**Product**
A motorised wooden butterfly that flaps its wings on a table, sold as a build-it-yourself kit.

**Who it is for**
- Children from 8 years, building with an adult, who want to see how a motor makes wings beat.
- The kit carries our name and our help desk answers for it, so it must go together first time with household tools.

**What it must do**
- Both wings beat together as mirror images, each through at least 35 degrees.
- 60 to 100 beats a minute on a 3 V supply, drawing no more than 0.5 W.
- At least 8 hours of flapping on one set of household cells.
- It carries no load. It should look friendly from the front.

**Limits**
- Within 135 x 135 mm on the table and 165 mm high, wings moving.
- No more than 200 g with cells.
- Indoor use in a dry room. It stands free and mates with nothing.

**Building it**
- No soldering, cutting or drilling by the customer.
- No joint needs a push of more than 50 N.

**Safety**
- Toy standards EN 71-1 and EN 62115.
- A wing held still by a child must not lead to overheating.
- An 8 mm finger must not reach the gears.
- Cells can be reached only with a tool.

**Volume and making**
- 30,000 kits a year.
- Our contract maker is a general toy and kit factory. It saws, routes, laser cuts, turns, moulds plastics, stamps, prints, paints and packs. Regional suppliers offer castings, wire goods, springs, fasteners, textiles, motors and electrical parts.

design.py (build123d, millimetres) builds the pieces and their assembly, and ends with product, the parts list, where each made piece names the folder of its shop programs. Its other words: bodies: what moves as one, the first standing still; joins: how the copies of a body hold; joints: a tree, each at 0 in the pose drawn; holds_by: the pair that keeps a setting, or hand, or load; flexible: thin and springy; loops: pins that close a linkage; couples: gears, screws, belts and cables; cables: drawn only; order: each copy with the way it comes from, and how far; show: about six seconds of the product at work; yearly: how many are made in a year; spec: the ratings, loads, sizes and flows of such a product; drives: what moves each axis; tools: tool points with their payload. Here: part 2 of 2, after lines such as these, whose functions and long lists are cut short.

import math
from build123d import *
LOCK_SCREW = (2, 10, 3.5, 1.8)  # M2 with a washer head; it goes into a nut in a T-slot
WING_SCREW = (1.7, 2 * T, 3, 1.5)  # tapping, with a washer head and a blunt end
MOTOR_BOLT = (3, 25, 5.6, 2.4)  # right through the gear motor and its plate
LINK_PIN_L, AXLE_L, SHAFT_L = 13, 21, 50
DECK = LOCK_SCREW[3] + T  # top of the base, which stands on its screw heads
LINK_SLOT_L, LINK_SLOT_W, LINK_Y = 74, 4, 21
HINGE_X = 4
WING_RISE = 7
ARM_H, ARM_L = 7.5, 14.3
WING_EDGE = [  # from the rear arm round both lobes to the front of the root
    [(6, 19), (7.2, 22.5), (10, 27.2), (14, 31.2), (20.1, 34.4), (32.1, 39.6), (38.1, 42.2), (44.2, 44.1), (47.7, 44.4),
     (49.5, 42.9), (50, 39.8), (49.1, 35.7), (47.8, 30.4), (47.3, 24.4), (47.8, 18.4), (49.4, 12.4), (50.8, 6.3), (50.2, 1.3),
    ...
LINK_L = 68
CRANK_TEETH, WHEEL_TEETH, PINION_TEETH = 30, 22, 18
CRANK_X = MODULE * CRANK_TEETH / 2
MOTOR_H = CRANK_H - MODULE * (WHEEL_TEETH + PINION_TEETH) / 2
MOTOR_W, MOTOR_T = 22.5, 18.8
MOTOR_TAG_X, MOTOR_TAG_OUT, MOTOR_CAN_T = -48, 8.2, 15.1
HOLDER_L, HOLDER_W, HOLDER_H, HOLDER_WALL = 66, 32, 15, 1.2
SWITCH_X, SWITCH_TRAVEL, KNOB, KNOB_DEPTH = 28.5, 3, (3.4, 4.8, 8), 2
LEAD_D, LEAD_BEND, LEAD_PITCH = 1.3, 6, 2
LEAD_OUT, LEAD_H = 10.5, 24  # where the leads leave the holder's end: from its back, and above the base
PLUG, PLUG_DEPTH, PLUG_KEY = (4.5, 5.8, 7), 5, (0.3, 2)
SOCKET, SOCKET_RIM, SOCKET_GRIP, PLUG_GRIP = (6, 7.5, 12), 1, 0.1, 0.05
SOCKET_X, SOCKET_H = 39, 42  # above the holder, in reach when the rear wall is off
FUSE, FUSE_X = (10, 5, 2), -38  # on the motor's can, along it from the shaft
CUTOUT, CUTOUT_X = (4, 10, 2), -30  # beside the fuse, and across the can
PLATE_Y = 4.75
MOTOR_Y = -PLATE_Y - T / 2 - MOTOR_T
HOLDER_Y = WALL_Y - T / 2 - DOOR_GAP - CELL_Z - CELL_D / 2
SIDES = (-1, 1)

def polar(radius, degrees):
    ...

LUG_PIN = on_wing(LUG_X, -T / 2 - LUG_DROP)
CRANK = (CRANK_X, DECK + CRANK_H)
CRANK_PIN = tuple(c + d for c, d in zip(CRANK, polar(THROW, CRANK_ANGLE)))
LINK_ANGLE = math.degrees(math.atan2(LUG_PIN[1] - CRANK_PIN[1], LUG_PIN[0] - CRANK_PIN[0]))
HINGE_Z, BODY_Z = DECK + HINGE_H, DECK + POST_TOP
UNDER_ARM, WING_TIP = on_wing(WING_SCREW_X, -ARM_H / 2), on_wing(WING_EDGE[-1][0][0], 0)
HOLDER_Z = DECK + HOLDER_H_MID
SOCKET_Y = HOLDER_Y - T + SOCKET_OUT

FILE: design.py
# ---------------------------------------------------------------- product

FRONT, REAR, UP, DOWN, LEFT, RIGHT = [0, -1, 0], [0, 1, 0], [0, 0, 1], [0, 0, -1], [-1, 0, 0], [1, 0, 0]
WOOD = ["Base", "Front wall", "Rear wall", "Side wall", "Lid", "Gear plate", "Motor plate", "Battery plate", "Post",
        "Lower body", "Cross frame", "Upper body", "Wing", "Hinge arm", "Link lug", "Link", "Spacer"]
GEAR_MOTOR = "TT gear motor 1:48, 3-6 V, 200 rpm, shaft on one side"
HOLDER = "battery holder 2 x AA with slide switch, 66 x 32 x 15, leads, 3 V"
NAMES = {-1: "left", 1: "right"}


def made(name, material, finish):
    return {name: {"folder": name.lower().replace(" ", "_"), "material": material, "finish": finish}}


def washer_head(name, sizes, pitch, grams):
    return {"bought": name, "material": "steel", "finish": "nickel", "grams": grams,
            "threads": [{"male": True, "d": sizes[0], "pitch": pitch, "from": [0, 0, 0], "to": [0, 0, -sizes[1]]}]}


def copies(name, *numbers):
    return [f"{name}-{n}" for n in numbers]


def put(names, way, travel):
    return {"put": names, "from": way, "travel": travel}


def crank_group(n):
    """A crank gear, with its axle pushed in to the head."""
    return {"group": f"crank {n}", "steps": [{"put": [f"Crank gear-{n}"]}, put([f"Gear axle-{n}"], REAR, AXLE_L + 2)]}


def wing_steps(n, side):
    """On the bench a wing gets its arms, lug and link. The link then hangs through the lid, and is pinned from the open back."""
    (ox, oz), (ux, uz), (lx, lz) = polar(1, WING_RISE), polar(1, WING_RISE + 90), polar(1, LINK_ANGLE)
    return [
        {"group": f"link {n}", "steps": [
            {"put": [f"Link pin-{n + 2}"]},
            put([f"Link-{n}"], REAR, LINK_PIN_L),
            put([f"Spacer-{n}"], REAR, LINK_PIN_L)]},
        {"group": f"wing {n}", "steps": [
            {"put": [f"Wing-{n}"]},
            put(copies("Hinge arm", 2 * n - 1, 2 * n), [-side * ox, 0, -oz], ARM_L),
            put(copies("Wing screw", 2 * n - 1, 2 * n), [-side * ux, 0, -uz], 8),
            put([f"Link lug-{n}"], [-side * ux, 0, -uz], 6),
            put([f"@link {n}"], FRONT, 10),
            put([f"Ring-{n + 2}"], REAR, 6)]},
        {"group": f"shaft {n}", "steps": [{"put": [f"Hinge shaft-{n}"]}, put([f"Ring-{n + 4}"], FRONT, 6)]},
        put([f"@wing {n}"], [side * lx, 0, lz], LINK_L),
        put([f"@shaft {n}"], FRONT, SHAFT_L),
        put([f"Ring-{n + 6}"], REAR, 6),
        put([f"Link pin-{n}"], REAR, LINK_PIN_L + 2)]


def lead(colour, *points):
    return {"d": LEAD_D, "finish": f"{colour} plastic", "through": [["frame", list(at), way] for at, way in points]}


def pole(side):
    """The height of the plug's upper (1, plus) or lower (-1, minus) contact."""
    return DECK + SOCKET_H + side * LEAD_PITCH / 2


def holder_to_plug(side):
    y = HOLDER_Y + LEAD_OUT + side * LEAD_PITCH / 2
    return [((HOLDER_L / 2, y, DECK + LEAD_H), RIGHT), ((SOCKET_X, y, DECK + LEAD_H + LEAD_BEND), UP), ((SOCKET_X, y, pole(side) - LEAD_BEND), UP),
            ((SOCKET_X, SOCKET_Y - PLUG_DEPTH + PLUG[2], pole(side)), FRONT)]


def from_socket(side, y):
    """Forward along the right wall, clear of the gears, to a bend that ends at y."""
    return [((SOCKET_X, SOCKET_Y - SOCKET[2], pole(side)), FRONT), ((SOCKET_X, y + LEAD_BEND, pole(side)), FRONT)]


NUTS_IN = {"Side wall-1": copies("Slot nut", 1, 2, 8, 10, 11), "Side wall-2": copies("Slot nut", 3, 4, 9, 12, 13),
           "Post-1": copies("Slot nut", 5, 6, 7)}
MOTOR_Z, TAG_X = DECK + MOTOR_H, -CRANK_X - MOTOR_TAG_X
FRONT_TAG_Y, REAR_TAG_Y = (MOTOR_Y + MOTOR_T / 2 + s * MOTOR_TAG_OUT for s in SIDES)
FUSE_IN, FUSE_OUT = (-CRANK_X - FUSE_X + s * FUSE[0] / 2 for s in SIDES)
FUSE_Y = MOTOR_Y + (MOTOR_T - MOTOR_CAN_T - FUSE[2]) / 2
CUTOUT_MID = -CRANK_X - CUTOUT_X

product = {
    "name": "Wooden flapping butterfly, motorised toy kit",
    "yearly": 30000,
    "pieces": {
        **{name: entry for piece in WOOD for name, entry in made(piece, "plywood", "plywood").items()},
        **made("Crank gear", "acetal (POM)", "white plastic"),
        **made("Drive wheel", "acetal (POM)", "#ff7014 plastic"),
        **made("Motor pinion", "acetal (POM)", "#ff7014 plastic"),
        **made("Ring", "HDPE", "#ff7014 plastic"),
        **made("Gear axle", "cold-heading steel C10C", "nickel"),
        **made("Link pin", "cold-heading steel C10C", "nickel"),
        **made("Hinge shaft", "cold-heading steel C10C", "nickel"),
        "Lock screw": washer_head("washer-head machine screw PWM M2 x 10, washer 6", LOCK_SCREW, pitch=0.4, grams=0.38),
        "Slot nut": {"bought": "ISO4032 M2"},
        "Wing screw": washer_head("washer-head tapping screw PWB 1.7 x 5, washer 5, blunt end", WING_SCREW, pitch=-0.55, grams=0.18),
        "Mount screw": {"bought": "TAPPING 2.3x7"},
        "Motor bolt": {"bought": "ISO7045 M3x25"},
        "Motor nut": {"bought": "ISO4032 M3"},
        "Motor gearbox": {"bought": GEAR_MOTOR, "material": "abs", "finish": "yellow plastic", "grams": 11},
        "Motor can": {"bought": GEAR_MOTOR, "material": "zinc steel", "finish": "zinc steel", "grams": 17},
        "Motor strap": {"bought": GEAR_MOTOR, "material": "pc", "finish": "clear", "grams": 0.4, "flexible": True},
        "Motor shaft": {"bought": GEAR_MOTOR, "material": "nylon", "finish": "white plastic", "grams": 0.8},
        "Holder tray": {"bought": HOLDER, "material": "PP", "finish": "black plastic", "grams": 7.5},
        "Holder contacts": {"bought": HOLDER, "material": "spring steel, nickel plated", "finish": "nickel", "grams": 1.2, "flexible": True},
        "Switch knob": {"bought": HOLDER, "material": "PP", "finish": "grey plastic", "grams": 0.1},
        "Fuse": {"bought": "PTC fuse, 0.2 A hold, 0.4 A trip, 0.8 ohm, 15 V, sleeved", "material": "PVC", "finish": "blue plastic", "grams": 0.2},
        "Thermal cutout": {"bought": "thermal cut-out, bimetal, normally closed, sleeved, opening temperature from the held-wing test",
                           "material": "PVC", "finish": "white plastic", "grams": 0.2},
        "Plug": {"bought": "JST PH plug, 2 poles, keyed, 2 A", "material": "nylon", "finish": "white plastic", "grams": 0.15},
        "Socket": {"bought": "JST PH wire-to-wire socket, 2 poles, keyed, 2 A", "material": "nylon", "finish": "white plastic", "grams": 0.4},
        "Cell": {"bought": "CELL AA", "grams": 23},
    },
    # Spacers, upper link pins and hinge shafts are captive but free to turn; each is counted with one body
    "bodies": {
        "frame": ["Base-1"],
        "motor output": ["Motor shaft-1", "Motor pinion-1"],
        "left crank": ["Crank gear-1", "Gear axle-1", "Drive wheel-1", "Ring-1", "Link pin-1"],
        "right crank": ["Crank gear-2", "Gear axle-2", "Ring-2", "Link pin-2"],
        "left link": ["Link-1"],
        "right link": ["Link-2"],
        "left wing": ["Wing-1", *copies("Hinge arm", 1, 2), *copies("Wing screw", 1, 2), "Link lug-1", "Link pin-3", "Spacer-1", "Ring-3"],
        "right wing": ["Wing-2", *copies("Hinge arm", 3, 4), *copies("Wing screw", 3, 4), "Link lug-2", "Link pin-4", "Spacer-2", "Ring-4"],
        "switch": ["Switch knob-1"],
    },
    "joins": [
        *[[plate, "Base-1", "press"] for plate in ("Front wall-1", *copies("Side wall", 1, 2), "Gear plate-1", "Motor plate-1", "Battery plate-1")],
        *[[side, plate, "press"] for side in copies("Side wall", 1, 2) for plate in ("Front wall-1", "Battery plate-1", "Lid-1")],
        ["Front wall-1", "Lid-1", "press"],
        *[["Post-1", plate, "press"] for plate in ("Base-1", "Lower body-1", "Gear plate-1", "Motor plate-1")],
        *[[frame, other, "press"] for frame in copies("Cross frame", 1, 2) for other in ("Lower body-1", "Upper body-1")],
        *[[nut, sheet, "press"] for sheet, nuts in NUTS_IN.items() for nut in nuts],
        *[[f"Hinge arm-{n}", f"Wing-{(n + 1) // 2}", "glue"] for n in (1, 2, 3, 4)],
        *[[f"Link lug-{n}", f"Wing-{n}", "glue"] for n in (1, 2)],
        *[[f"{pin}-{n}", f"Crank gear-{n}", "press"] for n in (1, 2) for pin in ("Gear axle", "Link pin")],
        ["Motor shaft-1", "Motor pinion-1", "press"],
        *[[pin, f"Ring-{n}", "press"] for n, pin in enumerate(
            copies("Gear axle", 1, 2) + copies("Link pin", 3, 4) + copies("Hinge shaft", 1, 2, 1, 2), 1)],
        ["Fuse-1", "Motor can-1", "glue"],
        ["Thermal cutout-1", "Motor can-1", "glue"],
        ["Socket-1", "Battery plate-1", "press"],
        ["Plug-1", "Socket-1", "press"],
        *[[cell, "Holder contacts-1", "clamp"] for cell in copies("Cell", 1, 2)],  # sprung between their ends
    ],
    "joints": [
        {"name": "motor", "type": "hinge", "on": "frame", "moves": "motor output", "at": [-CRANK_X, MOTOR_Y + MOTOR_T / 2, DECK + MOTOR_H], "axis": FRONT},
        *[{"name": f"{NAMES[s]} crank", "type": "hinge", "on": "frame", "moves": f"{NAMES[s]} crank",
           "at": [s * CRANK_X, PLATE_Y, CRANK[1]], "axis": FRONT} for s in SIDES],
        *[{"name": f"{NAMES[s]} link", "type": "hinge", "on": f"{NAMES[s]} crank", "moves": f"{NAMES[s]} link",
           "at": [s * CRANK_PIN[0], LINK_Y, CRANK_PIN[1]], "axis": FRONT} for s in SIDES],
        # The wings have no stops: the cranks' dead centres end their swing.
        *[{"name": f"{NAMES[s]} wing", "type": "hinge", "on": "frame", "moves": f"{NAMES[s]} wing",
           "at": [s * HINGE_X, 0, HINGE_Z], "axis": [0, -s, 0], "range": [-17, 25.5]} for s in SIDES],
        {"name": "switch", "type": "slide", "on": "frame", "moves": "switch", "at": [SWITCH_X, HOLDER_Y + HOLDER_H, HOLDER_Z],
         "axis": DOWN, "range": [0, SWITCH_TRAVEL], "holds_by": ["Switch knob-1", "Holder tray-1"]},
    ],
    "loops": [{"between": [f"{NAMES[s]} link", f"{NAMES[s]} wing"], "at": [s * LUG_PIN[0], LINK_Y, LUG_PIN[1]], "axis": FRONT} for s in SIDES],
    "couples": [
        {"follows": "left crank", "drive": "motor", "ratio": -PINION_TEETH / WHEEL_TEETH, "between": ["Drive wheel-1", "Motor pinion-1"]},
        {"follows": "right crank", "drive": "left crank", "ratio": -1, "between": ["Crank gear-2", "Crank gear-1"]},
    ],
    # At 3 V the gear motor runs free at 100 rpm and stalls at 0.04 N m: about 80 wing beats a minute.
    "drives": [{"joint": "motor", "by": ["Motor gearbox-1", "Motor shaft-1"], "rated": 0.01, "peak": 0.04, "speed": 600, "brake": False}],
    "tools": [{"on": f"Wing-{n}", "at": [s * WING_TIP[0], WING_EDGE[-1][0][1], WING_TIP[1]], "payload_kg": 0} for n, s in enumerate(SIDES, 1)],
    # One rail: 3 V from two AA cells in series, 0.15 A running. The holder's slide switch lies in the plus lead and is the stop.
    # Red lead (26 AWG): from the switch through plug, socket, cut-out and fuse to the motor's front tag. Black lead: from its rear tag
    # through socket and plug to the cells' minus. There is no driver, sensor, encoder or brake.
    # A held wing draws 3 V / (6 ohm motor + 0.8 fuse + 0.4 cells and leads) = 0.42 A and trips the fuse; with weaker cells the
    # cut-out opens by the can's heat. The holder comes with its plug, and the motor with its cut-out, fuse and socket, so nothing is soldered.
    "cables": [
        lead("red", *holder_to_plug(1)),
        lead("black", *holder_to_plug(-1)),
        lead("red", *from_socket(1, FUSE_Y), ((SOCKET_X - LEAD_BEND, FUSE_Y, pole(1)), LEFT), ((CUTOUT_MID + LEAD_BEND, FUSE_Y, pole(1)), LEFT),
             ((CUTOUT_MID, FUSE_Y, pole(1) - LEAD_BEND), DOWN), ((CUTOUT_MID, FUSE_Y, MOTOR_Z + CUTOUT[1] / 2), DOWN)),
        lead("red", ((CUTOUT_MID + CUTOUT[0] / 2, FUSE_Y, MOTOR_Z), RIGHT), ((FUSE_IN, FUSE_Y, MOTOR_Z), RIGHT)),
        lead("red", ((FUSE_OUT, FUSE_Y, MOTOR_Z), RIGHT), ((TAG_X, FRONT_TAG_Y, MOTOR_Z), RIGHT)),
        lead("black", *from_socket(-1, REAR_TAG_Y), ((SOCKET_X, REAR_TAG_Y, pole(-1) - LEAD_BEND), DOWN),
             ((SOCKET_X, REAR_TAG_Y, MOTOR_Z + LEAD_BEND), DOWN), ((TAG_X, REAR_TAG_Y, MOTOR_Z), LEFT)),
    ],
    "order": [
        {"put": ["Base-1"]},
        {"group": "walls", "steps": [
            {"put": ["Battery plate-1"]},
            put(["Holder tray-1", "Holder contacts-1", "Switch knob-1"], REAR, 10),
            put(copies("Mount screw", 1, 2), FRONT, 10),
            put(["Side wall-1"], LEFT, 10),
            put(["Side wall-2"], RIGHT, 10),
            put(NUTS_IN["Side wall-1"], LEFT, 10),
            put(NUTS_IN["Side wall-2"], RIGHT, 10),
            put(["Front wall-1"], FRONT, 10)]},
        put(["@walls"], UP, 10),
        put(copies("Lock screw", 1, 2, 3, 4), DOWN, 12),
        crank_group(1),
        crank_group(2),
        {"group": "motor", "steps": [
            {"put": ["Motor plate-1"]},
            put(["Motor gearbox-1", "Motor can-1", "Motor strap-1", "Motor shaft-1"], FRONT, 15),
            put(["Fuse-1", "Thermal cutout-1"], FRONT, 5),
            put(copies("Motor bolt", 1, 2), FRONT, MOTOR_BOLT[1] + 2),
            put(copies("Motor nut", 1, 2), REAR, 12),
            put(["Motor pinion-1"], REAR, 10)]},
        {"group": "drive", "steps": [
            {"put": ["Gear plate-1"]},
            put(["@crank 1"], REAR, 25),
            put(["@crank 2"], REAR, 25),  # meshed by the two marks, so that the crank bosses are mirrored
            put(["Drive wheel-1"], FRONT, 15),
            put(["@motor"], FRONT, 15),
            put(copies("Ring", 1, 2), FRONT, 6)]},
        put(["@drive"], UP, 70),
        put(["Socket-1"], FRONT, 6),
        put(["Plug-1"], REAR, 20),
        {"group": "body", "steps": [
            {"put": ["Lower body-1"]},
            put(copies("Cross frame", 1, 2), UP, 12),
            put(["Post-1"], DOWN, 12),
            put(["Lid-1"], DOWN, 75),  # threaded on to the post, where the leg's nut keeps it
            put(NUTS_IN["Post-1"], LEFT, 10),
            put(copies("Lock screw", 6, 7), UP, 25)]},
        put(["@body"], UP, 75),
        put(["Lock screw-5"], DOWN, 12),
        put(copies("Lock screw", 10, 11, 12, 13), UP, 12),
        *wing_steps(1, -1),
        *wing_steps(2, 1),
        put(["Upper body-1"], UP, 10),
        put(copies("Cell", 1, 2), REAR, 20),
        put(["Rear wall-1"], REAR, 10),
        put(copies("Lock screw", 8, 9), REAR, 12),
    ],
    "show": [
        {"move": {"switch": SWITCH_TRAVEL}, "seconds": 0.3},
        {"move": {"motor": 6 * 360 * WHEEL_TEETH / PINION_TEETH}, "seconds": 5.4, "steady": True},
        {"move": {"switch": 0}, "seconds": 0.3},
    ],
    "spec": {"grams": 168, "volts": 3, "watts": 0.5, "use": "toy, indoor"},
}
